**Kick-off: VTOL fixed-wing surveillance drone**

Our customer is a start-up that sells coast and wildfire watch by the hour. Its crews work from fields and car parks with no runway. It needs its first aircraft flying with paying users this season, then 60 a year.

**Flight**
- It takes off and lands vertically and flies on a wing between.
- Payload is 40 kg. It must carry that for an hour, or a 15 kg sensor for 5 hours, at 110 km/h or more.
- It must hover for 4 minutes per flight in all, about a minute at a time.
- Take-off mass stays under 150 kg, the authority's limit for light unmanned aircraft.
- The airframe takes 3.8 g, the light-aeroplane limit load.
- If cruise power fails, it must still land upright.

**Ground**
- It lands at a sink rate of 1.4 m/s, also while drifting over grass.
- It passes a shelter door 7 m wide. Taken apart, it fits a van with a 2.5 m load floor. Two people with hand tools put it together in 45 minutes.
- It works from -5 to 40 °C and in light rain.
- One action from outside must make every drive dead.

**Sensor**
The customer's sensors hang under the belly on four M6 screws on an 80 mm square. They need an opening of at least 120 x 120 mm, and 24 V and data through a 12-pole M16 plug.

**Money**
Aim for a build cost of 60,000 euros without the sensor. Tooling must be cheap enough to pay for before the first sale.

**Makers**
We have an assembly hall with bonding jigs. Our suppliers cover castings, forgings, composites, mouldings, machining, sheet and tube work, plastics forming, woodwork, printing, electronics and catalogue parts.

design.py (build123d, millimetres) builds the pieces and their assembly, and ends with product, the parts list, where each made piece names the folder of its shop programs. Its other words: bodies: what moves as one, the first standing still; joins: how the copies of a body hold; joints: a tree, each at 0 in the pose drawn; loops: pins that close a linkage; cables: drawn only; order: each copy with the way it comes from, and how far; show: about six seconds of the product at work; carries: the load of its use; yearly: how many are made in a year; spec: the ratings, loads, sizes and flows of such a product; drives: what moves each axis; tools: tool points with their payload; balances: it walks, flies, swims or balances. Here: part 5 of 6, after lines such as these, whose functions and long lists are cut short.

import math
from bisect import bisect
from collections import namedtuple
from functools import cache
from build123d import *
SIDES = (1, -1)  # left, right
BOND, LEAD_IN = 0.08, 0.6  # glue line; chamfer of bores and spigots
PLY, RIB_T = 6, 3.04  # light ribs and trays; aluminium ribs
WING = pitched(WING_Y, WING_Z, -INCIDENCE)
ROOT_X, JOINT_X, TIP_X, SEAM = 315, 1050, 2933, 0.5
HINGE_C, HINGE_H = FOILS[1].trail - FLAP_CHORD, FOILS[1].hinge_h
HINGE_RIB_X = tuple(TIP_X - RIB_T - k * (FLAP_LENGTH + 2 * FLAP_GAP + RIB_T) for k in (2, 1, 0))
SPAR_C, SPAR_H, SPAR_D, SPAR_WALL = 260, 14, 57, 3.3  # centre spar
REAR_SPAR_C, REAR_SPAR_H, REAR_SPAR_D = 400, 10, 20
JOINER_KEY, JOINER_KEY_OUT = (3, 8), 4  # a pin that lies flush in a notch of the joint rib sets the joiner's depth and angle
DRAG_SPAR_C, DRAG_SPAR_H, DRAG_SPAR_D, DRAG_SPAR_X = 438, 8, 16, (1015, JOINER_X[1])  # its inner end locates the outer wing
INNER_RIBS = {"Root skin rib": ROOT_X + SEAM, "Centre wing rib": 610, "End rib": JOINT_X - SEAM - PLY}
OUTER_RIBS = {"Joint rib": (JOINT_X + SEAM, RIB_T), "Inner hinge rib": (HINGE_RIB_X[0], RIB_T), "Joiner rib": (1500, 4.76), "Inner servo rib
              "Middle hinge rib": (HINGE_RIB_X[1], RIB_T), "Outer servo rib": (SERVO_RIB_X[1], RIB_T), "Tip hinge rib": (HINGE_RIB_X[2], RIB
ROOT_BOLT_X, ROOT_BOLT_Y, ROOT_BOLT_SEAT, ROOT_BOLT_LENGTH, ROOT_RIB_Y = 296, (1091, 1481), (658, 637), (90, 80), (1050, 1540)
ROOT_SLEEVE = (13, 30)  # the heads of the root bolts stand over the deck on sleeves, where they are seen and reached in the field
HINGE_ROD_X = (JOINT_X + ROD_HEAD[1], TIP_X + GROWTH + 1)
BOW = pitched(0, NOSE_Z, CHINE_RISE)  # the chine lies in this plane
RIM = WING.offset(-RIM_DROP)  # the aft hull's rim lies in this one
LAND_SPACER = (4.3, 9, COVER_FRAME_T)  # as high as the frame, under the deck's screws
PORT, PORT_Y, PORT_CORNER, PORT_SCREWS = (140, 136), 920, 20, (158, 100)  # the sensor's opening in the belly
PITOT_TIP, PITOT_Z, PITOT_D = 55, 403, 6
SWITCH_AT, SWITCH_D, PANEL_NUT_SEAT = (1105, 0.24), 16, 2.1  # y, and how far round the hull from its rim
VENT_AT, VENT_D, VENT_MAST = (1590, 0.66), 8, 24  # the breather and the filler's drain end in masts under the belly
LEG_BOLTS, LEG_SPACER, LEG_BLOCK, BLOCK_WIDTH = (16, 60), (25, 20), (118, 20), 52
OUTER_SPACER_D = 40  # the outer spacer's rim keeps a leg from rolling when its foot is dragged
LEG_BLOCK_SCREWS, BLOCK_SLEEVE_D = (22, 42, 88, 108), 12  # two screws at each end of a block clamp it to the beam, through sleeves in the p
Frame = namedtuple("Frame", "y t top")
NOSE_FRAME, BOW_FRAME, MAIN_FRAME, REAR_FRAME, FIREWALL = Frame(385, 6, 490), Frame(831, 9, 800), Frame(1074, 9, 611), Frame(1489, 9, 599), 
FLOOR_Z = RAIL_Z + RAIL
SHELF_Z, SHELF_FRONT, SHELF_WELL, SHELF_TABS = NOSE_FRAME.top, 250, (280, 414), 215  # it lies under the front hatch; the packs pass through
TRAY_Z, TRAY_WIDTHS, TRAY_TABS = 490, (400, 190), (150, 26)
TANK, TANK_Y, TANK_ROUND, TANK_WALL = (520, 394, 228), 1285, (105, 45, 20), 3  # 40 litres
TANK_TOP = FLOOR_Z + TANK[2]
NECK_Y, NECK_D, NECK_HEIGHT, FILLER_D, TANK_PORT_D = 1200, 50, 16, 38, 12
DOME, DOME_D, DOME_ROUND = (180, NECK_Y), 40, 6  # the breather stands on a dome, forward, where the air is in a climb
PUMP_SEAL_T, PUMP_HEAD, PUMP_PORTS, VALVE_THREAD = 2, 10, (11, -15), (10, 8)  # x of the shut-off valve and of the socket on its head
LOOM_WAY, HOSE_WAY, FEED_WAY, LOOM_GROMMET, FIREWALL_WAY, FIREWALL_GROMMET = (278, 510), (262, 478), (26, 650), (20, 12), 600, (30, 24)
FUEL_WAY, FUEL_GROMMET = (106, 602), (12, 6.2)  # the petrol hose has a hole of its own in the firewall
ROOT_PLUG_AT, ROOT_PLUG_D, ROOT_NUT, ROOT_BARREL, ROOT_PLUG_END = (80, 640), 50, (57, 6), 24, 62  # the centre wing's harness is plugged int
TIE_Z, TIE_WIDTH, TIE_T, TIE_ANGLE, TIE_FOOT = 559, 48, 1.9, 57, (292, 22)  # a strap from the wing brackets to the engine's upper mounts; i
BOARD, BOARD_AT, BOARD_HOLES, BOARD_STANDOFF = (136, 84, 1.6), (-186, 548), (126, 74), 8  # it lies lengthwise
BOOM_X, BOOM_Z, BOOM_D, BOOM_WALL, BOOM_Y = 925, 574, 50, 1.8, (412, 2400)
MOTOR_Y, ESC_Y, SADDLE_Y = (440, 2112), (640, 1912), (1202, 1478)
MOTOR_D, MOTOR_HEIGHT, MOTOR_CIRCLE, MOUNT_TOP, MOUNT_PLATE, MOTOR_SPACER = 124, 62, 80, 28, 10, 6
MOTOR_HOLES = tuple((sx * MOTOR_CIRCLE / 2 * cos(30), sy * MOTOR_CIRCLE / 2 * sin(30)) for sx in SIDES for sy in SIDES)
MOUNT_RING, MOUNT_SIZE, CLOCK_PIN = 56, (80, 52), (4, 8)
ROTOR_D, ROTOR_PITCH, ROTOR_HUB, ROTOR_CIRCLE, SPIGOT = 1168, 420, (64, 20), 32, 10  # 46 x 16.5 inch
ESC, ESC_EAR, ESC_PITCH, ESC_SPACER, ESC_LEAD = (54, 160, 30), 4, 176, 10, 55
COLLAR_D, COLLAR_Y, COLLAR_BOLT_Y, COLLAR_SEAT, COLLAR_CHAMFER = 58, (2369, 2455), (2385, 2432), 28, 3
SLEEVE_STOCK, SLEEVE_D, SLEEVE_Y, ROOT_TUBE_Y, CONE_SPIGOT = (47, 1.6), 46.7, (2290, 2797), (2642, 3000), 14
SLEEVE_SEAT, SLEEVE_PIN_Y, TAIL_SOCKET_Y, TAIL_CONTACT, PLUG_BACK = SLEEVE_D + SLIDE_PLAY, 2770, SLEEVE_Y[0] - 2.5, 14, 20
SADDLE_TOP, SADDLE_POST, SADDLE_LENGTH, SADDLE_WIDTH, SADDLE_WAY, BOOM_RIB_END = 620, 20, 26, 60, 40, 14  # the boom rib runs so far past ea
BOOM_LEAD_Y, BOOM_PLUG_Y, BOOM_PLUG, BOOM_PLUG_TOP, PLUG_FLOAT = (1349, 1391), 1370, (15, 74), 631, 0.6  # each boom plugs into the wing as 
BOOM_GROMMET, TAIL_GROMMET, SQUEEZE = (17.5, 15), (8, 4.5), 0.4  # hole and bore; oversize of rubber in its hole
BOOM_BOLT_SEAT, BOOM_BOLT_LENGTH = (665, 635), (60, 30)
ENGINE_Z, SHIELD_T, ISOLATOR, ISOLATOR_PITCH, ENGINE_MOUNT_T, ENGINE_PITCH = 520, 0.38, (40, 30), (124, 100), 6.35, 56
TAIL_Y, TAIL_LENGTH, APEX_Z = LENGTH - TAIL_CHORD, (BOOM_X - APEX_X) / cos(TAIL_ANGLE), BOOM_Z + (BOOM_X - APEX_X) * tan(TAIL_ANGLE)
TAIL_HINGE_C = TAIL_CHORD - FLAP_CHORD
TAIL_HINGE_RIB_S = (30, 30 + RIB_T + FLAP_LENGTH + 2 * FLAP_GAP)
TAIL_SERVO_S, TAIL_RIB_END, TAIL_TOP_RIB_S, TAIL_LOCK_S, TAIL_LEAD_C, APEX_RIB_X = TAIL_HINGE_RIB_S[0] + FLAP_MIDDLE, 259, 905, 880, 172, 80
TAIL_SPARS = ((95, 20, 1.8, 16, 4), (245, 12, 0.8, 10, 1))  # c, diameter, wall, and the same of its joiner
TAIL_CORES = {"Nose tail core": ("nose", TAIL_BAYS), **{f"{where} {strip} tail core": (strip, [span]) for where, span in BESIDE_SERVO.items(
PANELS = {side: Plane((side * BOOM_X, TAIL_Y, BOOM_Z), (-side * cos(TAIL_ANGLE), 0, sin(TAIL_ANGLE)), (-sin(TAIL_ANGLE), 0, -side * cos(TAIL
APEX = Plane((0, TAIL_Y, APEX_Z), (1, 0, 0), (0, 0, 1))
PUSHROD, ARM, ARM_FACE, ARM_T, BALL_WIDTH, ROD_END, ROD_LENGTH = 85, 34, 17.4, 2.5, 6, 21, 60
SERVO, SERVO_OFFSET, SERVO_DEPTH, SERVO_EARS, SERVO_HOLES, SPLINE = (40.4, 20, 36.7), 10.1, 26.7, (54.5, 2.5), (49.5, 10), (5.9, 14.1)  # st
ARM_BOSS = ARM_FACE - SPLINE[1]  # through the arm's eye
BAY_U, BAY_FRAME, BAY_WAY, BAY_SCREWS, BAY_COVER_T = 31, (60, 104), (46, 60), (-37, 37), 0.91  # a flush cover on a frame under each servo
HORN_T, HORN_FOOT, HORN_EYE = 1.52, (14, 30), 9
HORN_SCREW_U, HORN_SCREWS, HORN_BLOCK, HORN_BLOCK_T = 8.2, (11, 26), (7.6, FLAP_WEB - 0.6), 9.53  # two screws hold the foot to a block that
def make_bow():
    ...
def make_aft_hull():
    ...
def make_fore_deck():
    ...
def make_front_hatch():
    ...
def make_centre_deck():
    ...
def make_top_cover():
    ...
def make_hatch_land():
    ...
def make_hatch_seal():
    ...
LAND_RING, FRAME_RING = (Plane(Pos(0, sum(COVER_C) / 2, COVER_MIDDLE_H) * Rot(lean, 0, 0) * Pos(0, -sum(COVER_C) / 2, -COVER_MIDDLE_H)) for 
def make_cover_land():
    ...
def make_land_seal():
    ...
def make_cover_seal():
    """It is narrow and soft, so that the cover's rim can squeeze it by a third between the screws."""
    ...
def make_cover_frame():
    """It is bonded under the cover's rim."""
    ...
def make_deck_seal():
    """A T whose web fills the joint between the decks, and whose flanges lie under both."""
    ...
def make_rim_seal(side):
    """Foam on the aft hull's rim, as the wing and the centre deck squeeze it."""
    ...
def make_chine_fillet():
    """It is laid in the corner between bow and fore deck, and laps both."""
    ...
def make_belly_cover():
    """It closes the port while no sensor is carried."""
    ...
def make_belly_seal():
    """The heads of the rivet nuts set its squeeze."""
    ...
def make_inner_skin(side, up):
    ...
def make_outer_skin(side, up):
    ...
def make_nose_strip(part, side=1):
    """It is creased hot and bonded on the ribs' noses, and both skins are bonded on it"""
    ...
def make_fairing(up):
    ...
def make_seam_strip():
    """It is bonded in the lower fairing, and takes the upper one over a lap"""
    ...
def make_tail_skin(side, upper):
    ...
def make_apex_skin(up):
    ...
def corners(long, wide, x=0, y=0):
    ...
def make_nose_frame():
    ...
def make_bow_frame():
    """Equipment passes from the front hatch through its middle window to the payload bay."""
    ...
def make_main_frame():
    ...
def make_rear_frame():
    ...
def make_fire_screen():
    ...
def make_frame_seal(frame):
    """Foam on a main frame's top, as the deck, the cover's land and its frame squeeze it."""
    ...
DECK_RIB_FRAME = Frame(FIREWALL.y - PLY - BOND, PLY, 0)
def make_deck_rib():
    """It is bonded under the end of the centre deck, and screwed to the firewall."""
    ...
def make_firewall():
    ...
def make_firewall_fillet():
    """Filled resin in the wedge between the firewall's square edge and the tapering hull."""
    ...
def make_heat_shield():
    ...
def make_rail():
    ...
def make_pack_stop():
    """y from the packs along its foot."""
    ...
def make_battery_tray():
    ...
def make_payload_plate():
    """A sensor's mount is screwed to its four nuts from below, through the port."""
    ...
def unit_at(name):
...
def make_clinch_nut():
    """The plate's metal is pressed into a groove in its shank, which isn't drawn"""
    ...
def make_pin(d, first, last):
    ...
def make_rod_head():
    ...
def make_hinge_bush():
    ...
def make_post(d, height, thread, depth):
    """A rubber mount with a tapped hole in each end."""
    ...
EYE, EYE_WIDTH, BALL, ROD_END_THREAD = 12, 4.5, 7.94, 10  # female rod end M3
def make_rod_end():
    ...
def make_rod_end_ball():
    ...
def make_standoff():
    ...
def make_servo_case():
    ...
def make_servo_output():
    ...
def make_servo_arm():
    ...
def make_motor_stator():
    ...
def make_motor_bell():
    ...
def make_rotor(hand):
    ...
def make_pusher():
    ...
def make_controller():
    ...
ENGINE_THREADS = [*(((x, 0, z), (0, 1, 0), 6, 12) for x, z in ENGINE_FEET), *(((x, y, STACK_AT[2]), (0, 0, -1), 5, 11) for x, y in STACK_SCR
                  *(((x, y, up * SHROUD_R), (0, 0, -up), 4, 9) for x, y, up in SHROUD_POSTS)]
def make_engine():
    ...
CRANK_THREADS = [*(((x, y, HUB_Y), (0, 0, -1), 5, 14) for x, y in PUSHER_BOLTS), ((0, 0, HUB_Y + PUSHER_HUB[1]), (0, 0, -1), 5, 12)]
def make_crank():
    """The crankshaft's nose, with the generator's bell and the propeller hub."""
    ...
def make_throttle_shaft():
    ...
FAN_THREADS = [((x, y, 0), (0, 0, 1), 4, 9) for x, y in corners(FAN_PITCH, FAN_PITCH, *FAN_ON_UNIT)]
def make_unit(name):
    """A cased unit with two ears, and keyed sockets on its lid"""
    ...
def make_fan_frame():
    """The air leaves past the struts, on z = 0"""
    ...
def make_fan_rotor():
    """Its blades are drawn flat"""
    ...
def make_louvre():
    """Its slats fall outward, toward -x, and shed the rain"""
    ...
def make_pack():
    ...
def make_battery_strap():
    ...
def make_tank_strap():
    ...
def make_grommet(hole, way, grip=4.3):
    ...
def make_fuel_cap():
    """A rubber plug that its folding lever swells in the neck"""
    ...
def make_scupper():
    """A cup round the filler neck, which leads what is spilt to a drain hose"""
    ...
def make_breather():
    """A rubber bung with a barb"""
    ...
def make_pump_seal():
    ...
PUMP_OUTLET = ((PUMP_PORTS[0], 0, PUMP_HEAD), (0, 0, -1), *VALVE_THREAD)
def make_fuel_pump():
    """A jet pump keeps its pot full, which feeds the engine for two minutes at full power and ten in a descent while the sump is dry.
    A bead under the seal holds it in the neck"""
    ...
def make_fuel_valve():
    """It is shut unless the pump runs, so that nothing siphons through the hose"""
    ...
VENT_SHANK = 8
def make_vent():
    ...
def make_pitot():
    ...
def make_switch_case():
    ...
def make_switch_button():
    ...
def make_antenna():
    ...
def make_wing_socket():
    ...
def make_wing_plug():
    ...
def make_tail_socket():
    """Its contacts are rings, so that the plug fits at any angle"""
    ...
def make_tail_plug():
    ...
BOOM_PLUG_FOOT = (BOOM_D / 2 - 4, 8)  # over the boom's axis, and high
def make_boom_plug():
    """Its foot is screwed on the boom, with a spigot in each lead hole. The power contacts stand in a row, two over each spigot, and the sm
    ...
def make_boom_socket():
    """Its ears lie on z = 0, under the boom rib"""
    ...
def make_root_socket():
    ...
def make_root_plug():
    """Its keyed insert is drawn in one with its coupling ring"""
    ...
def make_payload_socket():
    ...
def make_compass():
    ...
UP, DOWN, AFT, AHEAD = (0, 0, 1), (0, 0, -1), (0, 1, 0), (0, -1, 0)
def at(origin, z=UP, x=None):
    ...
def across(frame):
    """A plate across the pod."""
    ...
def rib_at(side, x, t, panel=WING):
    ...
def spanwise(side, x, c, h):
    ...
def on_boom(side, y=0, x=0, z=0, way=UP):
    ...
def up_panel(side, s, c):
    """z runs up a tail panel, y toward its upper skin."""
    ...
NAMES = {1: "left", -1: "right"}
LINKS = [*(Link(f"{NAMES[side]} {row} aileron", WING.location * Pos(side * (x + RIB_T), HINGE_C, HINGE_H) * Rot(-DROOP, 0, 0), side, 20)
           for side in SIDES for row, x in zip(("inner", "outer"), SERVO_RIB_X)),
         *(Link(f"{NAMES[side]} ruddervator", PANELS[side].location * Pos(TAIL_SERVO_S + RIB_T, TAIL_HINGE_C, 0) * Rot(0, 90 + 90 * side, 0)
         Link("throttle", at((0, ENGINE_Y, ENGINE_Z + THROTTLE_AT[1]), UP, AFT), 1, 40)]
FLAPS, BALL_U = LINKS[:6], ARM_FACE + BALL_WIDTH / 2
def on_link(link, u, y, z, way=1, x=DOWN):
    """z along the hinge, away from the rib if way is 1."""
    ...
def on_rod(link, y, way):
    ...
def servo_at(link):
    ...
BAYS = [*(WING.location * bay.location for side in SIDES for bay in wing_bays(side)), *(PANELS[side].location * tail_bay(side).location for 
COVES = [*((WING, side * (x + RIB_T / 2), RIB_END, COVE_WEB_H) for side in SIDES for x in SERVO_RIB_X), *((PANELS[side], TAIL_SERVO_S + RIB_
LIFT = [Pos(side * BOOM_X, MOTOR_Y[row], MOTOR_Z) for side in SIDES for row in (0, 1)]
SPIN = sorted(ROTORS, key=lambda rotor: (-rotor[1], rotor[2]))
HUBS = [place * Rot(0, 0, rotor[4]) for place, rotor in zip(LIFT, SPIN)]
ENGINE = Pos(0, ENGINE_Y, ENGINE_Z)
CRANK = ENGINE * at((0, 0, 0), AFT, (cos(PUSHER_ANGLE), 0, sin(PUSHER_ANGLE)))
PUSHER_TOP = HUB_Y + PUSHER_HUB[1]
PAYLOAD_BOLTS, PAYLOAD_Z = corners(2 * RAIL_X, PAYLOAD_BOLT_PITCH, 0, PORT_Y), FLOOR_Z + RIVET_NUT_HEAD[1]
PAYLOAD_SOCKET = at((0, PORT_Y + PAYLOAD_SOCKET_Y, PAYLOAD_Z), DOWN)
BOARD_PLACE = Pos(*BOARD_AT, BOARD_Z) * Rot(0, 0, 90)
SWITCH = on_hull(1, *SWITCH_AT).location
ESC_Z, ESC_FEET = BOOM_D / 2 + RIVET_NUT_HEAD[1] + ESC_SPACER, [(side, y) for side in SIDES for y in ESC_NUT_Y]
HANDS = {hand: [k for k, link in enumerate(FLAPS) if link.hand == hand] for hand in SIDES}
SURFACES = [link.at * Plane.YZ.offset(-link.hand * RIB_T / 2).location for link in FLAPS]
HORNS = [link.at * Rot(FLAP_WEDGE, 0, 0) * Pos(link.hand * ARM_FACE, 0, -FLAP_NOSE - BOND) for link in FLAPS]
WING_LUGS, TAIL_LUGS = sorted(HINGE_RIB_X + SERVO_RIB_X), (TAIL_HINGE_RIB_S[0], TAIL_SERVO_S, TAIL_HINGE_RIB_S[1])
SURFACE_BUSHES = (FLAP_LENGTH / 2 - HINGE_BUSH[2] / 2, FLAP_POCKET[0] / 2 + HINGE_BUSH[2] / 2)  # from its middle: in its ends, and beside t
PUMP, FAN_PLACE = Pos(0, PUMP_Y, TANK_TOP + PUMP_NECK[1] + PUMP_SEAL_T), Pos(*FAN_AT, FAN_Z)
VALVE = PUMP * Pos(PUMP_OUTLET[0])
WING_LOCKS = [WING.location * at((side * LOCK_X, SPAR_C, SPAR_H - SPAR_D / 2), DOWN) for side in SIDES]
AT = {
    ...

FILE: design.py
    "Drag spar": [spanwise(side, DRAG_SPAR_X[0], DRAG_SPAR_C, DRAG_SPAR_H) for side in SIDES],
    "Aileron hinge rod": [spanwise(side, 0, HINGE_C, HINGE_H) for side in SIDES],
    "Rod head": [spanwise(side, HINGE_ROD_X[0], HINGE_C, HINGE_H) for side in SIDES],
    "Trailing edge": [rib_at(side, FILLET_X[0], FILLET_X[1] - FILLET_X[0]) for side in SIDES],
    "Wing lock washer": WING_LOCKS,
    "Wing lock screw": [place * Pos(0, 0, SMALL_WASHER_T) for place in WING_LOCKS],

    "Cove web": [panel.location * at((x, c + BOND, h), AFT, (1, 0, 0)) for panel, x, c, h in COVES],
    "Servo frame": BAYS,
    "Servo cover": [bay * (Pos(0, 0, -BAY_COVER_T) if link.hand > 0 else Rot(0, 180, 0)) for bay, link in zip(BAYS, FLAPS)],
    "Cover screw": [bay * at((0, y, -BAY_COVER_T), DOWN) for bay in BAYS for y in BAY_SCREWS],
    "Control surface": SURFACES,
    "Surface bush": [place * at((0, 0, end * z), (0, 0, end)) for place in SURFACES for z in SURFACE_BUSHES for end in SIDES],
    "Wing bush": [spanwise(side, x + RIB_T / 2, HINGE_C, HINGE_H) for side in SIDES for x in WING_LUGS],
    "Tail hinge bush": [up_panel(side, s + RIB_T / 2, TAIL_HINGE_C) for side in SIDES for s in TAIL_LUGS],
    "Horn block": [place * Pos(0, 0, link.hand * (RIB_T / 2 + HORN_SCREW_U) - HORN_BLOCK_T / 2) for place, link in zip(SURFACES, FLAPS)],
    "Horn screw": [place * at((x, y, -HORN_T), DOWN) for place, link in zip(HORNS, FLAPS) for (x, y, _), *_ in horn_holes(link.hand)],
    **{f"{NAMES[hand].title()} horn": [HORNS[k] for k in HANDS[hand]] for hand in SIDES},
    "Servo": [servo_at(link) for link in LINKS],
    "Servo output": [servo_at(link) for link in LINKS],
    "Servo screw": [servo_at(link) * Pos(x, y, SERVO_EARS[1]) for link in LINKS for x, y in corners(*SERVO_HOLES, -SERVO_OFFSET)],
    "Servo arm": [on_link(link, 0, -PUSHROD, 0) for link in LINKS],
    "Arm screw": [on_link(link, SPLINE[1] + ARM_T, -PUSHROD, 0) for link in LINKS],
    "Rod end": [on_rod(link, y, way) for link in LINKS for y, way in ((-PUSHROD, AHEAD), (0, AFT))],
    "Rod end ball": [on_rod(link, y, way) for link in LINKS for y, way in ((-PUSHROD, AHEAD), (0, AFT))],
    "Pushrod": [on_rod(link, (ROD_LENGTH - PUSHROD) / 2, AFT) for link in LINKS],
    "Jam nut": [on_rod(link, y, way) for link in LINKS for y, way in ((ROD_END - PUSHROD, AFT), (-ROD_END, AHEAD))],
    "Pivot screw": [on_link(link, ARM_FACE + BALL_WIDTH, y, -ARM) for link in LINKS for y in (-PUSHROD, 0)],
    "Pivot nut": [on_link(link, ARM_FACE - t, y, -ARM, -1) for link in LINKS for y, t in ((-PUSHROD, ARM_BOSS), (0, HORN_T if link in FLAPS else ARM_BOSS))],

    "Boom tube": [on_boom(side, way=AFT) for side in SIDES],
    "Boom fairing": [on_boom(side) for side in SIDES],
    "Motor mount": [on_boom(side, y, way=AHEAD) for side in SIDES for y in MOTOR_Y],
    "Saddle": [on_boom(side, y, way=AHEAD) for side in SIDES for y in SADDLE_Y],
    "Clocking pin": [on_boom(side, y, x - CLOCK_PIN[1], way=(1, 0, 0)) for side in SIDES for ys, x in ((MOTOR_Y, MOUNT_RING / 2), (SADDLE_Y, SADDLE_WIDTH / 2), ([SOCKET_PIN_Y], BOOM_D / 2)) for y in ys],
    "Boom grommet": [on_boom(side, y, z=BOOM_D / 2) for side in SIDES for y in ESC_WAY_Y],
    "Boom plug": [on_boom(side, BOOM_PLUG_Y) for side in SIDES],
    "Boom plug nut": [on_boom(side, y, z=BOOM_D / 2) for side in SIDES for y in BOOM_EAR_Y],
    "Boom plug screw": [on_boom(side, y, z=sum(BOOM_PLUG_FOOT)) for side in SIDES for y in BOOM_EAR_Y],
    "Seam strip": [on_boom(side, way=way) * Rot(0, 0, turn) for side in SIDES for way, turn in ((UP, 0), (DOWN, 180))],
    "Motor spacer": [place * Pos(x, y, -MOTOR_SPACER) for place in LIFT for x, y in MOTOR_HOLES],
    "Motor screw": [place * at((x, y, -MOTOR_SPACER - MOUNT_PLATE), DOWN) for place in LIFT for x, y in MOTOR_HOLES],
    "Motor stator": LIFT, "Motor bell": HUBS,
    **{name: [hub * Pos(0, 0, MOTOR_HEIGHT) for hub, rotor in zip(HUBS, SPIN) if rotor[3] == hand] for name, hand in (("Clockwise rotor", -1), ("Anticlockwise rotor", 1))},
    "Rotor plate": [hub * Pos(0, 0, MOTOR_HEIGHT + ROTOR_HUB[1]) for hub in HUBS],
    "Rotor screw": [hub * Pos(x, y, MOTOR_HEIGHT + ROTOR_HUB[1] + RIB_T) for hub in HUBS for x, y in ROTOR_BOLTS],
    "Motor controller": [on_boom(side, y, z=ESC_Z) for side in SIDES for y in ESC_Y],
    "Controller nut": [on_boom(side, y, z=BOOM_D / 2) for side, y in ESC_FEET],
    "Controller spacer": [on_boom(side, y, z=ESC_Z - ESC_SPACER) for side, y in ESC_FEET],
    "Controller screw": [on_boom(side, y, z=ESC_Z + ESC_EAR) for side, y in ESC_FEET],
    "Tail socket": [on_boom(side, TAIL_SOCKET_Y, way=AFT) for side in SIDES],
    "Collar": [on_boom(side, COLLAR_Y[0], way=AFT) for side in SIDES],
    "Collar bolt": [on_boom(side, y, side * COLLAR_SEAT, way=(side, 0, 0)) for side in SIDES for y in COLLAR_BOLT_Y],
    "Collar nut": [on_boom(side, y, -side * COLLAR_SEAT, way=(-side, 0, 0)) for side in SIDES for y in COLLAR_BOLT_Y],

    "Tail sleeve": [on_boom(side, way=AFT) for side in SIDES],
    "Tail plug": [on_boom(side, SLEEVE_Y[0], way=AHEAD) for side in SIDES],
    "Tail root tube": [at((side * BOOM_X, 0, BOOM_Z), AFT, PANELS[side].x_dir) for side in SIDES],
    "Sleeve pin": [up_panel(side, BOOM_D / 2 - CLOCK_PIN[1], SLEEVE_PIN_Y - TAIL_Y) for side in SIDES],
    **{name: [at((side * BOOM_X, TAIL_Y + spar[0], BOOM_Z), AFT, PANELS[side].x_dir) for side in SIDES] for name, spar in zip(("Front tail bush", "Rear tail bush"), TAIL_SPARS)},
    **{name: [rib_at(1, first, last - first, PANELS[side]) for side in SIDES for first, last in spans] for name, (_, spans) in TAIL_CORES.items()},
    "Tail nose strip": [PANELS[side].location for side in SIDES],
    "Tail grommet": [up_panel(side, BOOM_D / 2, TAIL_LEAD_C) for side in SIDES],
    "Tail cone": [on_boom(side, ROOT_TUBE_Y[1], way=AFT) for side in SIDES],
    **{name: [up_panel(side, 0, spar[0]) for side in SIDES] for name, spar in zip(("Front tail spar", "Rear tail spar"), TAIL_SPARS)},
    "Tail hinge rib": [rib_at(1, s, RIB_T, PANELS[side]) for side in SIDES for s in TAIL_HINGE_RIB_S],
    "Tail servo rib": [rib_at(1, TAIL_SERVO_S, RIB_T, PANELS[side]) for side in SIDES],
    "Tail top rib": [rib_at(1, TAIL_TOP_RIB_S, RIB_T, PANELS[side]) for side in SIDES],
    "Tail hinge rod": [up_panel(side, 0, TAIL_HINGE_C) for side in SIDES],
    "Apex rib": [rib_at(side, APEX_RIB_X, RIB_T, APEX) for side in SIDES],
    "Tail lock screw": [up_panel(side, TAIL_LOCK_S, TAIL_SPARS[0][0]) * at((0, -TAIL_SPARS[0][1] / 2, 0), AHEAD) for side in SIDES],
}


if __name__ == "__main__":
    assembly = Compound(children=[
        BOW.location * make_bow(),  # Bow-1
        RIM.location * make_aft_hull(),  # Aft hull-1
        BOW.location * make_fore_deck(),  # Fore deck-1
        BOW.location * make_front_hatch(),  # Front hatch-1
        RIM.location * make_centre_deck(),  # Centre deck-1
        RIM.location * make_top_cover(),  # Top cover-1
        BOW.location * make_hatch_land(),  # Hatch land-1
        BOW.location * make_hatch_seal(),  # Hatch seal-1
        RIM.location * LAND_RING.location * make_cover_land(),  # Cover land-1
        *[place * make_rivet_nut() for place in AT["Land nut"]],  # Land nut
        *[place * make_ring(*LAND_SPACER) for place in AT["Land spacer"]],  # Land spacer
        RIM.location * make_land_seal(),  # Land seal-1
        RIM.location * make_cover_seal(),  # Cover seal-1
        RIM.location * FRAME_RING.location * make_cover_frame(),  # Cover frame-1
        RIM.location * make_rim_seal(1),  # Left rim seal-1
        RIM.location * make_rim_seal(-1),  # Right rim seal-1
        BOW.location * make_deck_seal(),  # Deck seal-1
        BOW.location * make_chine_fillet(),  # Chine fillet-1
        make_firewall_fillet(),  # Firewall fillet-1
        BOW.location * make_belly_cover(),  # Belly cover-1
        BOW.location * make_belly_seal(),  # Belly seal-1
        *[place * make_rivet_nut() for place in AT["Belly nut"]],  # Belly nut
        *[place * make_button_screw(4, 12) for place in AT["Belly screw"]],  # Belly screw
        across(NOSE_FRAME) * make_nose_frame(),  # Nose frame-1
        across(BOW_FRAME) * make_bow_frame(),  # Bow frame-1
        across(MAIN_FRAME) * make_main_frame(),  # Main frame-1
        across(REAR_FRAME) * make_rear_frame(),  # Rear frame-1
        *[place * make_fire_screen() for place in AT["Fire screen"]],  # Fire screen
        across(MAIN_FRAME) * make_frame_seal(MAIN_FRAME),  # Main frame seal-1
        across(REAR_FRAME) * make_frame_seal(REAR_FRAME),  # Rear frame seal-1
        *[place * make_grommet(*LOOM_GROMMET, MAIN_FRAME.t + 0.1) for place in AT["Loom grommet"]],  # Loom grommet
        *[place * make_root_socket() for place in AT["Root socket"]],  # Root socket
        *[place * make_nut(ROOT_PLUG_D, *ROOT_NUT) for place in AT["Root nut"]],  # Root nut
        *[place * make_root_plug() for place in AT["Root plug"]],  # Root plug
        at((TIE_FOOT[0], REAR_FRAME.y + REAR_FRAME.t, TIE_Z), AFT, (-1, 0, 0)) * make_engine_tie(),  # Engine tie-1
        across(DECK_RIB_FRAME) * make_deck_rib(),  # Deck rib-1
        *[place * make_tee_nut() for place in AT["Deck nut"]],  # Deck nut
        *[place * make_button_screw(4, 20) for place in AT["Deck rib screw"]],  # Deck rib screw
        across(FIREWALL) * make_firewall(),  # Firewall-1
        across(Frame(FIREWALL.y + FIREWALL.t, SHIELD_T, 0)) * make_heat_shield(),  # Heat shield-1
        *[place * make_rail() for place in AT["Rail"]],  # Rail
        Pos(0, 0, FLOOR_Z) * make_battery_tray(),  # Battery tray-1
        *[place * make_pack_stop() for place in AT["Battery stop"]],  # Battery stop
        *[place * make_rivet_nut() for place in AT["Battery stop nut"]],  # Battery stop nut
        *[place * make_cap_screw(4, 14) for place in AT["Battery stop screw"]],  # Battery stop screw
        Pos(0, PORT_Y, PAYLOAD_Z) * make_payload_plate(),  # Payload plate-1
        *[place * make_cap_screw(4, 16) for place in AT["Payload bolt"]],  # Payload bolt
        *[place * make_rivet_nut() for place in AT["Payload nut"]],  # Payload nut
        *[place * make_clinch_nut() for place in AT["Sensor nut"]],  # Sensor nut
        PAYLOAD_SOCKET * make_payload_socket(),  # Payload socket-1
        *[place * make_nut(SWITCH_D, 19, 3) for place in AT["Socket nut"]],  # Socket nut
        Pos(0, 0, SHELF_Z) * make_shelf(),  # Shelf-1
        Pos(0, 0, TRAY_Z) * make_aft_tray(),  # Aft tray-1
        *[place * make_wing_bracket() for place in AT["Wing bracket"]],  # Wing bracket
        *[place * make_ring(*WASHERS[6], WASHER_T) for place in AT["Bracket washer"]],  # Bracket washer
        *[place * make_cap_screw(6, 40) for place in AT["Bracket bolt"]],  # Bracket bolt
        *[place * make_lock_nut(6) for place in AT["Bracket nut"]],  # Bracket nut
        *[place * make_leg_beam() for place in AT["Leg beam"]],  # Leg beam
        *[place * make_leg_block() for place in AT["Leg block"]],  # Leg block

        *[place * make_ring(8.4, BLOCK_SLEEVE_D, BOW_FRAME.t) for place in AT["Block sleeve"]],  # Block sleeve
        *[place * make_ring(*WASHERS[8], WASHER_T) for place in AT["Block washer"]],  # Block washer
        *[place * make_button_screw(8, 30) for place in AT["Block screw"]],  # Block screw
        *[place * make_drag_link(0) for place in AT["Front drag link"]],  # Front drag link
        *[place * make_drag_link(1) for place in AT["Rear drag link"]],  # Rear drag link
        *[place * make_cap_screw(6, 16) for place in AT["Link screw"]],  # Link screw
        *[place * make_leg() for place in AT["Leg"]],  # Leg
        *[place * make_ring(8.4, *LEG_SPACER) for place in AT["Leg spacer"]],  # Leg spacer
        *[place * make_ring(8.4, OUTER_SPACER_D, LEG_SPACER[1]) for place in AT["Outer leg spacer"]],  # Outer leg spacer
        *[place * make_button_screw(8, 45) for place in AT["Leg bolt"]],  # Leg bolt
        unit_at("Autopilot") * make_unit("Autopilot"),  # Autopilot-1
        unit_at("Radio") * make_unit("Radio"),  # Radio-1
        unit_at("Satellite receiver") * make_unit("Satellite receiver"),  # Satellite receiver-1
        unit_at("Contactor") * make_unit("Contactor"),  # Contactor-1
        unit_at("Fuse") * make_unit("Fuse"),  # Fuse-1
        unit_at("Fuse block") * make_unit("Fuse block"),  # Fuse block-1
        unit_at("Converter") * make_unit("Converter"),  # Converter-1
        unit_at("Power unit") * make_unit("Power unit"),  # Power unit-1
        unit_at("Engine controller") * make_unit("Engine controller"),  # Engine controller-1
        unit_at("Starter battery") * make_unit("Starter battery"),  # Starter battery-1
        FAN_PLACE * make_fan_frame(),  # Fan frame-1
        FAN_PLACE * make_fan_rotor(),  # Fan rotor-1
        FAN_PLACE * make_duct(),  # Air duct-1
        *[place * make_cap_screw(4, 40) for place in AT["Fan screw"]],  # Fan screw
        *[place * make_louvre() for place in AT["Louvre"]],  # Louvre
        *[place * make_tee_nut() for place in AT["Tee nut"]],  # Tee nut
        *[place * make_button_screw(4, 10) for place in AT["Unit screw"]],  # Unit screw
        BOARD_PLACE * make_distribution_board(),  # Distribution board-1
        *[place * make_standoff() for place in AT["Board standoff"]],  # Board standoff
        *[place * make_button_screw(3, 10) for place in AT["Standoff screw"]],  # Standoff screw
        *[place * make_cap_screw(3, 5) for place in AT["Board screw"]],  # Board screw
        *[place * make_pack() for place in AT["Lift battery"]],  # Lift battery
        *[place * make_battery_strap() for place in AT["Battery strap"]],  # Battery strap
        Pos(0, TANK_Y, FLOOR_Z) * make_tank(),  # Fuel tank-1
        *[place * make_tank_strap() for place in AT["Tank strap"]],  # Tank strap
        Pos(0, NECK_Y, TANK_TOP + NECK_HEIGHT) * make_fuel_cap(),  # Fuel cap-1
        Pos(0, NECK_Y, TANK_TOP) * make_scupper(),  # Scupper-1
        PUMP * Pos(0, 0, -PUMP_SEAL_T) * make_pump_seal(),  # Pump seal-1
        PUMP * make_fuel_pump(),  # Fuel pump-1
        VALVE * make_fuel_valve(),  # Fuel valve-1
        Pos(*DOME, TANK_TOP + NECK_HEIGHT) * make_breather(),  # Tank breather-1
        *[place * make_vent() for place in AT["Fuel vent"]],  # Fuel vent
        *[place * make_nut(VENT_D, 13, 4) for place in AT["Vent nut"]],  # Vent nut
        at((0, PITOT_TIP, PITOT_Z), AFT) * make_pitot(),  # Pitot probe-1
        SWITCH * make_switch_case(),  # Stop switch-1
        SWITCH * make_switch_button(),  # Stop button-1
        *[place * make_nut(SWITCH_D, 19, 3) for place in AT["Switch nut"]],  # Switch nut
        *[place * make_nut_plate() for place in AT["Nut plate"]],  # Nut plate
        *[place * make_button_screw(4, 16) for place in AT["Lid screw"]],  # Lid screw
        *[place * make_button_screw(4, 16) for place in AT["Deck screw"]],  # Deck screw
        *[place * make_button_screw(4, 16) for place in AT["Rim screw"]],  # Rim screw
        *[place * make_post(*ISOLATOR, 8, 8) for place in AT["Isolator"]],  # Isolator
        *[place * make_ring(*LARGE_WASHER) for place in AT["Firewall washer"]],  # Firewall washer
        *[place * make_cap_screw(8, 20) for place in AT["Firewall screw"]],  # Firewall screw
        *[place * make_ring(*WASHERS[8], WAVE_WASHER_T) for place in AT["Isolator washer"]],  # Isolator washer
        *[place * make_cap_screw(8, 14) for place in AT["Isolator screw, thread lock"]],  # Isolator screw, thread lock
        *[place * make_grommet(*FIREWALL_GROMMET, FIREWALL.t + SHIELD_T + 0.1) for place in AT["Firewall grommet"]],  # Firewall grommet
        *[place * make_grommet(*FUEL_GROMMET, FIREWALL.t + SHIELD_T + 0.1) for place in AT["Hose grommet"]],  # Hose grommet
        at(ENGINE.position, AHEAD, (1, 0, 0)) * make_engine_mount(),  # Engine mount-1
        *[place * make_cap_screw(6, 16) for place in AT["Engine screw"]],  # Engine screw
        ENGINE * make_engine(),  # Engine-1
        CRANK * make_crank(),  # Crank-1
        on_link(LINKS[-1], 0, 0, 0) * make_throttle_shaft(),  # Throttle shaft-1
        *[place * make_shroud() for place in AT["Shroud"]],  # Shroud
        *[place * make_button_screw(4, 8) for place in AT["Shroud screw, thread lock"]],  # Shroud screw, thread lock
        *[place * make_stack() for place in AT["Exhaust stack"]],  # Exhaust stack
        *[place * make_stack_flange() for place in AT["Stack flange"]],  # Stack flange
        *[place * make_lock_washer() for place in AT["Stack washer"]],  # Stack washer
        *[place * make_cap_screw(5, 14) for place in AT["Stack screw"]],  # Stack screw
        CRANK * Pos(0, 0, PUSHER_TOP) * Rot(180, 0, 0) * make_pusher(),  # Pusher-1
        CRANK * Pos(0, 0, PUSHER_TOP) * make_pusher_plate(),  # Pusher plate-1
        *[place * make_cap_screw(5, 40) for place in AT["Pusher bolt"]],  # Pusher bolt
        CRANK * Pos(0, 0, PUSHER_TOP + RIB_T) * make_spinner(),  # Spinner-1
        *[place * make_cap_screw(5, 50) for place in AT["Spinner screw"]],  # Spinner screw
        spanwise(1, 0, SPAR_C, SPAR_H) * make_tube("Centre spar"),  # Centre spar-1
        spanwise(1, 0, REAR_SPAR_C, REAR_SPAR_H) * make_tube("Rear spar"),  # Rear spar-1
        *[place * make_root_rib() for place in AT["Root rib"]],  # Root rib
        *[place * make_boom_rib() for place in AT["Boom rib"]],  # Boom rib
        *[place * make_pin(CLOCK_PIN[0], 0, CLOCK_PIN[1]) for place in AT["Rib pin"]],  # Rib pin
        *[place * make_inner_rib("Root skin rib") for place in AT["Root skin rib"]],  # Root skin rib
        *[place * make_inner_rib("Centre wing rib") for place in AT["Centre wing rib"]],  # Centre wing rib
        *[place * make_inner_rib("End rib") for place in AT["End rib"]],  # End rib
        WING.location * make_inner_skin(1, 1),  # Left inner top skin-1
        WING.location * make_inner_skin(1, -1),  # Left inner bottom skin-1
        WING.location * make_outer_skin(1, 1),  # Left outer top skin-1
        WING.location * make_outer_skin(1, -1),  # Left outer bottom skin-1
        WING.location * Pos(TIP_X, 0, 0) * make_tip_cap(1),  # Left tip cap-1
        WING.location * make_inner_core(1),  # Left inner core-1
        WING.location * make_outer_core(1),  # Left outer core-1
        WING.location * make_nose_strip("inner", 1),  # Left inner nose strip-1
        WING.location * make_nose_strip("outer", 1),  # Left outer nose strip-1
        WING.location * make_inner_skin(-1, 1),  # Right inner top skin-1
        WING.location * make_inner_skin(-1, -1),  # Right inner bottom skin-1
        WING.location * make_outer_skin(-1, 1),  # Right outer top skin-1
        WING.location * make_outer_skin(-1, -1),  # Right outer bottom skin-1
        WING.location * Pos(-TIP_X, 0, 0) * make_tip_cap(-1),  # Right tip cap-1
        WING.location * make_inner_core(-1),  # Right inner core-1
        WING.location * make_outer_core(-1),  # Right outer core-1
        WING.location * make_nose_strip("inner", -1),  # Right inner nose strip-1
        WING.location * make_nose_strip("outer", -1),  # Right outer nose strip-1
        *[place * make_ring(8.4, *ROOT_SLEEVE) for place in AT["Root sleeve"]],  # Root sleeve
        *[place * make_cap_screw(8, ROOT_BOLT_LENGTH[0]) for place in AT["Front wing bolt"]],  # Front wing bolt
        *[place * make_cap_screw(8, ROOT_BOLT_LENGTH[1]) for place in AT["Rear wing bolt"]],  # Rear wing bolt
        *[place * make_cap_screw(8, BOOM_BOLT_LENGTH[0]) for place in AT["Front boom bolt"]],  # Front boom bolt
        *[place * make_cap_screw(8, BOOM_BOLT_LENGTH[1]) for place in AT["Rear boom bolt"]],  # Rear boom bolt
        *[place * make_wing_socket() for place in AT["Wing socket"]],  # Wing socket
        *[place * make_wing_plug() for place in AT["Wing plug"]],  # Wing plug
        *[place * make_antenna() for place in AT["Antenna"]],  # Antenna
        *[place * make_compass() for place in AT["Compass"]],  # Compass
        *[place * make_boom_socket() for place in AT["Boom socket"]],  # Boom socket
        *[place * make_cap_screw(3, 10) for place in AT["Boom socket screw"]],  # Boom socket screw
        *[place * make_boom_plug() for place in AT["Boom plug"]],  # Boom plug
        *[place * make_rivet_nut() for place in AT["Boom plug nut"]],  # Boom plug nut
        *[place * make_cap_screw(4, 14) for place in AT["Boom plug screw"]],  # Boom plug screw
        *[place * make_outer_spar() for place in AT["Outer spar"]],  # Outer spar
        *[place * make_tube("Wing joiner") for place in AT["Wing joiner"]],  # Wing joiner
        *[place * make_tube("Drag spar") for place in AT["Drag spar"]],  # Drag spar
        *[place * make_tube("Aileron hinge rod") for place in AT["Aileron hinge rod"]],  # Aileron hinge rod
        *[place * make_rod_head() for place in AT["Rod head"]],  # Rod head
        *[place * make_outer_rib("Joint rib") for place in AT["Joint rib"]],  # Joint rib
        *[place * make_outer_rib("Inner hinge rib") for place in AT["Inner hinge rib"]],  # Inner hinge rib
        *[place * make_outer_rib("Joiner rib") for place in AT["Joiner rib"]],  # Joiner rib
        *[place * make_outer_rib("Inner servo rib") for place in AT["Inner servo rib"]],  # Inner servo rib
        *[place * make_outer_rib("Middle hinge rib") for place in AT["Middle hinge rib"]],  # Middle hinge rib
        *[place * make_outer_rib("Outer servo rib") for place in AT["Outer servo rib"]],  # Outer servo rib
        *[place * make_outer_rib("Tip hinge rib") for place in AT["Tip hinge rib"]],  # Tip hinge rib
        *[place * make_spar_shim("Joint rib") for place in AT["Joint rib shim"]],  # Joint rib shim
        *[place * make_spar_shim("Inner hinge rib") for place in AT["Inner hinge rib shim"]],  # Inner hinge rib shim
        *[place * make_spar_shim("Joiner rib") for place in AT["Joiner rib shim"]],  # Joiner rib shim
        *[place * make_spar_shim("Inner servo rib") for place in AT["Inner servo rib shim"]],  # Inner servo rib shim
        *[place * make_spar_shim("Middle hinge rib") for place in AT["Middle hinge rib shim"]],  # Middle hinge rib shim
        *[place * make_spar_shim("Outer servo rib") for place in AT["Outer servo rib shim"]],  # Outer servo rib shim
        *[place * make_spar_shim("Tip hinge rib") for place in AT["Tip hinge rib shim"]],  # Tip hinge rib shim
        *[place * make_trailing_edge() for place in AT["Trailing edge"]],  # Trailing edge
        *[place * make_lock_disc() for place in AT["Lock disc"]],  # Lock disc
        *[place * make_pin(CLOCK_PIN[0], 0, CLOCK_PIN[1]) for place in AT["Disc pin"]],  # Disc pin
        *[place * make_pin(JOINER_KEY[0], 0, JOINER_KEY[1]) for place in AT["Joiner key"]],  # Joiner key
        *[place * make_ring(*WASHERS[5], SMALL_WASHER_T) for place in AT["Wing lock washer"]],  # Wing lock washer
        *[place * make_cap_screw(5, 16) for place in AT["Wing lock screw"]],  # Wing lock screw
        *[place * make_cove_web() for place in AT["Cove web"]],  # Cove web
        *[place * make_servo_frame() for place in AT["Servo frame"]],  # Servo frame
        *[place * make_servo_cover() for place in AT["Servo cover"]],  # Servo cover
        *[place * make_button_screw(3, 5) for place in AT["Cover screw"]],  # Cover screw
        *[place * make_control_surface() for place in AT["Control surface"]],  # Control surface
        *[place * make_hinge_bush() for place in AT["Surface bush"]],  # Surface bush
        *[place * make_hinge_bush() for place in AT["Wing bush"]],  # Wing bush
        *[place * make_hinge_bush() for place in AT["Tail hinge bush"]],  # Tail hinge bush
        *[place * make_horn_block() for place in AT["Horn block"]],  # Horn block
        *[place * make_cap_screw(3, 10) for place in AT["Horn screw"]],  # Horn screw
        *[place * make_horn(1) for place in AT["Left horn"]],  # Left horn
        *[place * make_horn(-1) for place in AT["Right horn"]],  # Right horn
        *[place * make_servo_case() for place in AT["Servo"]],  # Servo
        *[place * make_servo_output() for place in AT["Servo output"]],  # Servo output
        *[place * make_cap_screw(3, 6) for place in AT["Servo screw"]],  # Servo screw
        *[place * make_servo_arm() for place in AT["Servo arm"]],  # Servo arm
        *[place * make_button_screw(3, 8) for place in AT["Arm screw"]],  # Arm screw
        *[place * make_rod_end() for place in AT["Rod end"]],  # Rod end
        *[place * make_rod_end_ball() for place in AT["Rod end ball"]],  # Rod end ball
        *[place * make_pin(3, -ROD_LENGTH, 0) for place in AT["Pushrod"]],  # Pushrod
        *[place * make_nut(3, 5.5, 2.4) for place in AT["Jam nut"]],  # Jam nut
        *[place * make_cap_screw(3, 14) for place in AT["Pivot screw"]],  # Pivot screw
        *[place * make_lock_nut(3) for place in AT["Pivot nut"]],  # Pivot nut
        *[place * make_tube("Boom tube") for place in AT["Boom tube"]],  # Boom tube
        *[place * make_fairing(1) for place in AT["Boom fairing"]],  # Boom top fairing
        *[place * make_fairing(-1) for place in AT["Boom fairing"]],  # Boom bottom fairing
        *[place * make_seam_strip() for place in AT["Seam strip"]],  # Seam strip
        *[place * make_grommet(*BOOM_GROMMET) for place in AT["Boom grommet"]],  # Boom grommet
        *[place * make_grommet(*TAIL_GROMMET) for place in AT["Tail grommet"]],  # Tail grommet
        *[place * make_motor_mount() for place in AT["Motor mount"]],  # Motor mount
        *[place * make_saddle() for place in AT["Saddle"]],  # Saddle
        *[place * make_pin(CLOCK_PIN[0], 0, CLOCK_PIN[1]) for place in AT["Clocking pin"]],  # Clocking pin
        *[place * make_ring(5.3, 10, MOTOR_SPACER) for place in AT["Motor spacer"]],  # Motor spacer
        *[place * make_cap_screw(5, 25) for place in AT["Motor screw"]],  # Motor screw
        *[place * make_motor_stator() for place in AT["Motor stator"]],  # Motor stator
        *[place * make_motor_bell() for place in AT["Motor bell"]],  # Motor bell
        *[place * make_rotor(-1) for place in AT["Clockwise rotor"]],  # Clockwise rotor
        *[place * make_rotor(1) for place in AT["Anticlockwise rotor"]],  # Anticlockwise rotor
        *[place * make_rotor_plate() for place in AT["Rotor plate"]],  # Rotor plate
        *[place * make_cap_screw(5, 35) for place in AT["Rotor screw"]],  # Rotor screw
        *[place * make_controller() for place in AT["Motor controller"]],  # Motor controller
        *[place * make_rivet_nut() for place in AT["Controller nut"]],  # Controller nut
        *[place * make_ring(4.3, 8, ESC_SPACER) for place in AT["Controller spacer"]],  # Controller spacer
        *[place * make_cap_screw(4, 25) for place in AT["Controller screw"]],  # Controller screw
        *[place * make_tail_socket() for place in AT["Tail socket"]],  # Tail socket
        *[place * make_collar() for place in AT["Collar"]],  # Collar
        *[place * make_cap_screw(6, 65) for place in AT["Collar bolt"]],  # Collar bolt
        *[place * make_lock_nut(6) for place in AT["Collar nut"]],  # Collar nut
        *[place * make_tube("Tail sleeve") for place in AT["Tail sleeve"]],  # Tail sleeve
        *[place * make_tube("Tail root tube") for place in AT["Tail root tube"]],  # Tail root tube
        *[place * make_pin(CLOCK_PIN[0], 0, CLOCK_PIN[1]) for place in AT["Sleeve pin"]],  # Sleeve pin
        *[place * make_tail_bush(0) for place in AT["Front tail bush"]],  # Front tail bush
        *[place * make_tail_bush(1) for place in AT["Rear tail bush"]],  # Rear tail bush
        *[place * make_tail_core("Nose tail core") for place in AT["Nose tail core"]],  # Nose tail core
        *[place * make_tail_core("Lower middle tail core") for place in AT["Lower middle tail core"]],  # Lower middle tail core
        *[place * make_tail_core("Lower aft tail core") for place in AT["Lower aft tail core"]],  # Lower aft tail core
        *[place * make_tail_core("Upper middle tail core") for place in AT["Upper middle tail core"]],  # Upper middle tail core
        *[place * make_tail_core("Upper aft tail core") for place in AT["Upper aft tail core"]],  # Upper aft tail core
        *[place * make_nose_strip("tail") for place in AT["Tail nose strip"]],  # Tail nose strip
        *[place * make_tube("Front tail spar") for place in AT["Front tail spar"]],  # Front tail spar
        *[place * make_tube("Rear tail spar") for place in AT["Rear tail spar"]],  # Rear tail spar
        *[place * make_tube("Tail hinge rod") for place in AT["Tail hinge rod"]],  # Tail hinge rod
        *[place * make_tail_plug() for place in AT["Tail plug"]],  # Tail plug
        *[place * make_tail_cone() for place in AT["Tail cone"]],  # Tail cone
        *[place * make_tail_rib("hinge") for place in AT["Tail hinge rib"]],  # Tail hinge rib
        *[place * make_tail_rib("servo") for place in AT["Tail servo rib"]],  # Tail servo rib
        *[place * make_tail_rib("top") for place in AT["Tail top rib"]],  # Tail top rib
        *[place * make_tail_rib("apex") for place in AT["Apex rib"]],  # Apex rib
        APEX.location * Pos(0, TAIL_SPARS[0][0], 0) * make_tail_joiner(0),  # Front tail joiner-1
        APEX.location * Pos(0, TAIL_SPARS[1][0], 0) * make_tail_joiner(1),  # Rear tail joiner-1
        *[place * make_cap_screw(4, 8) for place in AT["Tail lock screw"]],  # Tail lock screw
        PANELS[1].location * make_tail_skin(1, True),  # Left tail top skin-1
        PANELS[1].location * make_tail_skin(1, False),  # Left tail bottom skin-1
        PANELS[-1].location * make_tail_skin(-1, True),  # Right tail top skin-1
        PANELS[-1].location * make_tail_skin(-1, False),  # Right tail bottom skin-1
        APEX.location * make_apex_skin(1),  # Apex top skin-1
        APEX.location * make_apex_skin(-1),  # Apex bottom skin-1
        APEX.location * make_nose_strip("apex"),  # Apex nose strip-1
    ])


# ---------------------------------------------------------------- Pieces

def each(name, k=0, of=1):
    """The copies of a piece, or the k-th of so many equal shares of them."""
    count = len(AT.get(name, [None])) // of
    return [f"{name}-{k * count + n + 1}" for n in range(count)]


def of_side(side, *names):
    return [copy for name in names for copy in each(name, SIDES.index(side), 2)]


def nth(k, of, *names):
    return [copy for name in names for copy in each(name, k, of)]


def made(material, finish, *names):
    return {name: {"folder": name.lower().replace(" ", "_"), "material": material, "finish": finish} for name in names}


def standard(code, *names):
    return {name: {"bought": code} for name in names}


PITCH = {3: 0.5, 4: 0.7, 5: 0.8, 6: 1, 8: 1.25, VALVE_THREAD[0]: 1, SWITCH_D: 1, ROOT_PLUG_D: 1.5}


def threads(holes, male=False):
    return [{"male": male, "d": d, "pitch": PITCH[d], "from": [*Vector(start)], "to": [*(Vector(start) + Vector(way) * depth)]} for start, way, d, depth in holes]


def bought(what, material, finish, grams, holes=(), male=False, **more):
    return {"bought": what, "material": material, "finish": finish, "grams": grams, **({"threads": threads(holes, male)} if holes else {}), **more}


def both_ends(d, height, depth):
    return [((0, 0, 0), UP, d, depth), ((0, 0, height), DOWN, d, depth)]


AL, HARD_AL, SOFT_AL, STAINLESS = "aluminium 6061-T6", "aluminium 7075-T6", "aluminium 5052-H32", "stainless steel 304"
WHITE, BLACK, DARK, ANODISED = "white paint", "black paint", "dark grey paint", "black anodised"
HALVES = [(side, f"{NAMES[side].title()} {part} {face} skin") for side in SIDES for part in ("inner", "outer", "tail") for face in ("bottom", "top")]
MOTOR = "brushless outrunner motor 24S, 9 kW, 14 kW and 60 kgf for 10 s, IP45, with fan, Hall sensor and leads"
ENGINE_NAME = "petrol engine 275 cc, two-stroke boxer, injected, 18 kW at 7500 rpm, with 1 kW starter-generator"
SERVO_NAME = "brushless servo 8.4 V, 5 N m, steel gears, magnetic position sensor, 25-tooth spline"
SWITCH_NAME = "latching stop switch 16 mm, four break contacts, 28 V 3 A, IP67"
ROD_END_NAME = "female rod end M3, right-hand, bore 3, 2.4 kN"
UNIT_NAMES = {"Autopilot": ("autopilot 5 V, two supply inlets, damped duplicate inertial units, barometer and air data", 150), "Radio": ("data and video radio 24 V 8 W, two antennas", 180),
              "Satellite receiver": ("satellite receiver with antenna, 5 V", 90),
              "Contactor": ("DC contactor 120 V 500 A, coil 24 V from two inlets with diodes, with arming input, stop loop and pre-charge", 430),
              "Fuse": ("fuse 400 A 125 V, slow, in a covered holder, with current sensor and a tap fused at 10 A", 160),
              "Fuse block": ("covered fuse block 125 V, four outlets of 125 A, slow, with return bar", 380),
              "Converter": ("DC converter from 60-110 V to 24 V 2 A, 8 V 25 A and 5 V 2 A, with enable input", 350),
              "Power unit": ("generator power unit 1 kW, separately fused 24 V outlets and 8 V 25 A, with finned heat sink, charger, starter and enable input", 980),
              "Engine controller": ("engine controller 24 V with ignition", 320), "Starter battery": ("lithium battery 6S 22.2 V 4 Ah with protection and thermistor", 620)}
FAN_NAME = "axial fan 60 x 60 x 25, 24 V 2 W, 38 m3/h, brushless, closed corners"
FOAM, SEAL = "two-part polyurethane pour foam, rigid, 40 kg/m3", "closed-cell EPDM foam tape, self-adhesive"
FUEL_SEAL = "closed-cell NBR foam tape, petrol-proof, bonded with nitrile cement"
ROOT_POLES = "4 contacts of 200 A, 20 of 10 A and a coax"

PIECES = {
    **made("PET", WHITE, "Aft hull", "Centre deck", "Top cover", "Cover frame", "Cover land"),  # round the tank: petrol would crack polycarbonate
    **made("PC", WHITE, "Bow", "Fore deck", "Front hatch", "Hatch land", "Belly cover", *(name for _, name in HALVES), "Apex top skin", "Apex bottom skin",
           "Boom top fairing", "Boom bottom fairing", "Control surface"),
    **made("resin", WHITE, "Left tip cap", "Right tip cap", "Trailing edge", "Tail cone", "Air duct"),
    **made("plywood", "plywood", "Nose frame", "Bow frame", "Main frame", "Rear frame", "Firewall", "Battery tray", "Shelf", "Aft tray", "Deck rib", "Cove web", *INNER_RIBS),
    **made(AL, "aluminium", "Rail", "Battery stop", "Horn block", "Payload plate", "Nut plate", "Wing bracket", "Lock disc", "Servo frame", "Rear spar", "Drag spar", "Motor mount", "Saddle", "Spinner",
           "Pusher plate", "Front tail spar", "Rear tail spar", "Front tail bush", "Rear tail bush", "Front tail joiner", "Rear tail joiner", "Tail servo rib", "Tail top rib", "Apex rib", "Inner servo rib", "Outer servo rib"),
    **made(AL, WHITE, "Tail root tube", "Tail hinge rib", *(name for name, (x, _) in OUTER_RIBS.items() if x in HINGE_RIB_X)),
    **made(AL, ANODISED, "Root rib", "Collar", "Rotor plate", "Engine mount"),
    **made(HARD_AL, "aluminium", "Centre spar", "Wing joiner", "Outer spar", "Joint rib", "Joiner rib", "Boom tube", "Leg beam", "Leg block", "Front drag link", "Rear drag link"),
    **made(HARD_AL, WHITE, "Leg"),
    **made(HARD_AL, ANODISED, "Boom rib", "Tail sleeve"),
    **made(SOFT_AL, WHITE, "Left horn", "Right horn", "Servo cover"),
    **made(SOFT_AL, DARK, "Shroud"),
    **made(SOFT_AL, "aluminium", "Engine tie", "Fire screen"),
    **made(STAINLESS, "stainless steel", "Heat shield", "Aileron hinge rod", "Tail hinge rod", "Exhaust stack", "Stack flange"),
    **made("FR4", "green", "Distribution board"),
    **made("HDPE", "white plastic", "Fuel tank"),
    **made("foam", "#d8cfa8 plastic", *TAIL_CORES),  # rigid, 40 kg/m3

    # Screws with neither lock nut nor lock washer go in with medium thread lock; those that touch a formed skin, and those of the field joints, have a nylon patch
    **standard("ISO4762 M3x5", "Board screw"), **standard("ISO4762 M3x6", "Servo screw"), **standard("ISO4762 M3x10", "Horn screw", "Boom socket screw"), **standard("ISO4762 M3x14", "Pivot screw"),
    **standard("ISO4762 M4x8", "Tail lock screw"), **standard("ISO4762 M4x14", "Battery stop screw", "Boom plug screw"), **standard("ISO4762 M4x16", "Payload bolt"),
    **standard("ISO4762 M4x25", "Controller screw"), **standard("ISO4762 M4x40", "Fan screw"),
    **standard("ISO4762 M5x16", "Wing lock screw"), **standard("ISO4762 M5x14", "Stack screw"), **standard("ISO4762 M5x25", "Motor screw"),
    **standard("ISO4762 M5x35", "Rotor screw"), **standard("ISO4762 M5x40", "Pusher bolt"), **standard("ISO4762 M5x50", "Spinner screw"),
    **standard("ISO4762 M6x16", "Engine screw", "Link screw"), **standard("ISO4762 M6x40", "Bracket bolt"), **standard("ISO4762 M6x65", "Collar bolt"),
    **standard("ISO4762 M8x14", "Isolator screw, thread lock"), **standard("ISO4762 M8x20", "Firewall screw"),
    **{f"{end} {what} bolt": {"bought": f"ISO4762 M8x{length}"} for what, lengths in (("wing", ROOT_BOLT_LENGTH), ("boom", BOOM_BOLT_LENGTH)) for end, length in zip(("Front", "Rear"), lengths)},
    **standard("ISO7380 M3x5", "Cover screw"), **standard("ISO7380 M3x8", "Arm screw"), **standard("ISO7380 M3x10", "Standoff screw"), **standard("ISO7380 M4x8", "Shroud screw, thread lock"),
    **standard("ISO7380 M4x10", "Unit screw"), **standard("ISO7380 M4x12", "Belly screw"), **standard("ISO7380 M4x16", "Lid screw", "Deck screw"), **standard("ISO7380 M4x20", "Deck rib screw"),
    "Rim screw": {"bought": "ISO7380 M4x16", "finish": WHITE},
    **standard("ISO7380 M8x30", "Block screw"), **standard("ISO7380 M8x45", "Leg bolt"),  # class 10.9, tightened to 22 N m
    **standard("ISO10511 M3", "Pivot nut"), **standard("ISO7040 M6", "Bracket nut", "Collar nut"), **standard("ISO4032 M3", "Jam nut"), **standard("ISO4035 M8", "Vent nut"),
    **standard("ISO7089 M5", "Wing lock washer"), **standard("ISO7089 M6", "Bracket washer"), **standard("ISO7089 M8", "Block washer"), **standard("DIN137 M8", "Isolator washer"),
    **standard(f"ROD M3x{ROD_LENGTH}", "Pushrod"), **standard("ISO2338 4x8", "Clocking pin", "Sleeve pin", "Rib pin", "Disc pin"), **standard("ISO2338 3x8", "Joiner key"),

    "Firewall washer": bought("large or penny washer ISO7093 M8, 24 x 2, zinc steel", "mild steel", "zinc steel", 6.2),
    "Stack washer": bought("spring lock washer M5, DIN 127 B, 5.1 x 9.2 x 1.2", "zinc steel", "zinc steel", 0.4),
    **{name: bought("blind rivet nut M4, flat head, sheet 0.5-3, steel", "zinc steel", "zinc steel", 1.4, [RIVET_NUT_THREAD]) for name in ("Payload nut", "Controller nut", "Belly nut", "Land nut", "Battery stop nut", "Boom plug nut")},
    **{name: bought("plain bush 5 x 7 x 5, turned bronze", "phosphor bronze", "bronze", 0.8) for name in ("Surface bush", "Wing bush", "Tail hinge bush")},
    **{name: bought("tee nut M4 x 6, four prongs, steel", "mild steel", "zinc steel", 1.8, [((0, 0, TEE_NUT[1]), DOWN, 4, TEE_NUT[2])]) for name in ("Tee nut", "Deck nut")},
    "Sensor nut": bought("self-clinching nut M6, shank 0.9, steel", "mild steel", "zinc steel", 2.3, [((0, 0, CLINCH_NUT[1]), DOWN, 6, sum(CLINCH_NUT[1:]))]),
    "Rod head": bought("flat-head rivet 4 x 10, stainless", STAINLESS, "stainless steel", 1.5),
    "Land spacer": bought("nylon spacer M4 x 2, plain, outside 9", "PA6", "white plastic", 0.11),
    "Leg spacer": bought("aluminium spacer M8 x 20, plain, outside 25", "aluminium", "aluminium", 23.5),
    "Outer leg spacer": bought("aluminium spacer M8 x 20, plain, outside 40", "aluminium", "aluminium", 65),
    "Block sleeve": bought("steel spacer M8 x 9, plain, outside 12, zinc plated", "steel C45", "zinc steel", 4.1),
    "Root sleeve": bought("aluminium spacer M8 x 30, plain, outside 13", "aluminium", ANODISED, 6),
    "Motor spacer": bought("aluminium spacer M5 x 6, plain, outside 10", "aluminium", ANODISED, 0.9),
    "Controller spacer": bought("aluminium round spacer M4 x 10, plain, outside 8", "aluminium", ANODISED, 1),
    "Board standoff": bought("hexagon standoff M3 x 8, female-female, 5.5 across flats, brass", "brass", "brass", 1.4, both_ends(3, BOARD_STANDOFF, BOARD_STANDOFF / 2)),
    "Isolator": bought("rubber buffer mount 40 x 30 M8, two tapped holes", "rubber CR with steel inserts", "black rubber", 81, both_ends(8, ISOLATOR[1], 8)),
    "Boom grommet": bought("rubber cable bush for a 17.5 hole, bore 15", "rubber EPDM", "black rubber", 0.6),
    "Tail grommet": bought("rubber cable bush for an 8 hole, bore 4.5", "rubber EPDM", "black rubber", 0.3),
    "Firewall grommet": bought("rubber cable bush for a 30 hole, bore 24", "rubber FKM", "black rubber", 7),
    "Loom grommet": bought("rubber cable bush for a 20 hole, bore 12", "rubber FKM", "black rubber", 5),
    "Hose grommet": bought("rubber hose bush for a 12 hole, bore 6", "rubber FKM", "black rubber", 2),
    "Rod end": bought(ROD_END_NAME, "zinc steel", "zinc steel", 4.5, [((0, 0, -ROD_END), UP, 3, ROD_END_THREAD)]),
    "Rod end ball": bought(ROD_END_NAME, "bearing steel", "chrome", 1.5),
    "Servo": bought(SERVO_NAME, "aluminium", BLACK, 78),

    "Servo output": bought(SERVO_NAME, "steel", "steel", 2, [((0, 0, SPLINE[1]), DOWN, 3, 7)]),
    "Servo arm": bought("servo arm 34 mm, 25-tooth spline", "aluminium", ANODISED, 3),
    "Motor stator": bought(MOTOR, "steel and copper", BLACK, 1200, [((x, y, 0), UP, 5, 11) for x, y in MOTOR_HOLES]),
    "Motor bell": bought(MOTOR, "aluminium and steel", BLACK, 750, [((x, y, MOTOR_HEIGHT), DOWN, 5, 14) for x, y in ROTOR_BOLTS]),
    "Motor controller": bought("motor controller 24S, 100 V 120 A, 200 A peak, finned, with rotor parking and bullet sockets", "aluminium", BLACK, 480),
    "Clockwise rotor": bought("carbon propeller 46 x 16.5 inch, clockwise", "carbon fibre", DARK, 400),
    "Anticlockwise rotor": bought("carbon propeller 46 x 16.5 inch, anticlockwise", "carbon fibre", DARK, 400),
    "Pusher": bought("carbon pusher propeller 26 x 18 inch", "carbon fibre", BLACK, 260),
    "Engine": bought(ENGINE_NAME, "aluminium", "#3a3a3c paint", 6800, ENGINE_THREADS),
    "Crank": bought(ENGINE_NAME, "steel", "#4a4a4c paint", 1700, CRANK_THREADS),
    "Throttle shaft": bought(ENGINE_NAME, "steel", "steel", 25),
    **{name: bought(what, "aluminium", BLACK, grams, FAN_THREADS * (name == "Power unit")) for name, (what, grams) in UNIT_NAMES.items()},
    "Fan frame": bought(FAN_NAME, "PBT-GF30", "black plastic", 38), "Fan rotor": bought(FAN_NAME, "PBT-GF30", "dark grey plastic", 26),
    "Louvre": bought("round louvred air vent for a 40 hole", "PA6", "white plastic", 4),
    "Lift battery": bought("lithium polymer battery 12S 44.4 V 16 Ah 25C with protection and thermistor", "lithium polymer", "dark grey plastic", 4000),
    "Battery strap": bought("hook-and-loop strap 25 x 800", "nylon webbing", "black fabric", 20, flexible=True),
    "Tank strap": bought("hook-and-loop strap 25 x 1500", "nylon webbing", "black fabric", 40, flexible=True),
    # Cap, breather and scupper have metal cores, levers and barbs in their rubber, and each hose has a clip on its barb
    "Fuel cap": bought("expanding fuel cap 38 mm with lever and FKM plug", "rubber FKM", "black rubber", 40),
    "Fuel pump": bought("in-tank fuel pump module 24 V 3 bar, with 0.3 litre pot, jet pump, filter, regulator and level sensor", "acetal (POM)", "white plastic", 340, [PUMP_OUTLET]),
    "Pump seal": bought("tank seal for a 50 hole, bore 46", "rubber FKM", "black rubber", 9),
    "Fuel valve": bought("solenoid fuel shut-off valve 24 V 4 W, normally closed, M10 x 1, barb 3", "stainless steel 304", "stainless steel", 75, [((0, 0, 0), DOWN, *VALVE_THREAD)], True),
    "Tank breather": bought("roll-over breather valve with FKM bung 12 mm", "rubber FKM", "black rubber", 12),
    "Scupper": bought("filler scupper for a 50 mm neck, with drain spout", "rubber FKM", "black rubber", 40),
    "Fuel vent": bought("fuel vent and drain mast M8", "aluminium", ANODISED, 5, [((0, 0, 0), DOWN, VENT_D, VENT_SHANK)], True),
    "Pitot probe": bought("pitot-static probe 6 x 336", "aluminium", "aluminium", 20),
    "Antenna": bought("stub antenna 2.4 GHz", "plastic", "dark grey plastic", 12),
    "Stop switch": bought(SWITCH_NAME, "aluminium", BLACK, 14, [((0, 0, 0), DOWN, SWITCH_D, 10)], True),
    "Stop button": bought(SWITCH_NAME, "plastic", "black plastic", 2),
    **{name: bought("panel nut M16 x 1", "brass", "brass", 3, [((0, 0, 0), UP, SWITCH_D, 3)]) for name in ("Switch nut", "Socket nut")},
    "Payload socket": bought("keyed panel socket M16, 12 poles, 5 A, IP67", "brass", "chrome", 18, [((0, 0, 0), DOWN, SWITCH_D, 10)], True),
    "Compass": bought("remote compass 5 V, CAN", "PA6", "black plastic", 12),
    "Root socket": bought(f"keyed panel socket M50, {ROOT_POLES}, IP67", "aluminium", ANODISED, 170, [((0, 0, 0), UP, ROOT_PLUG_D, ROOT_BARREL)], True),
    "Root nut": bought("panel nut M50 x 1.5", "aluminium", ANODISED, 14, [((0, 0, 0), UP, ROOT_PLUG_D, ROOT_NUT[1])]),
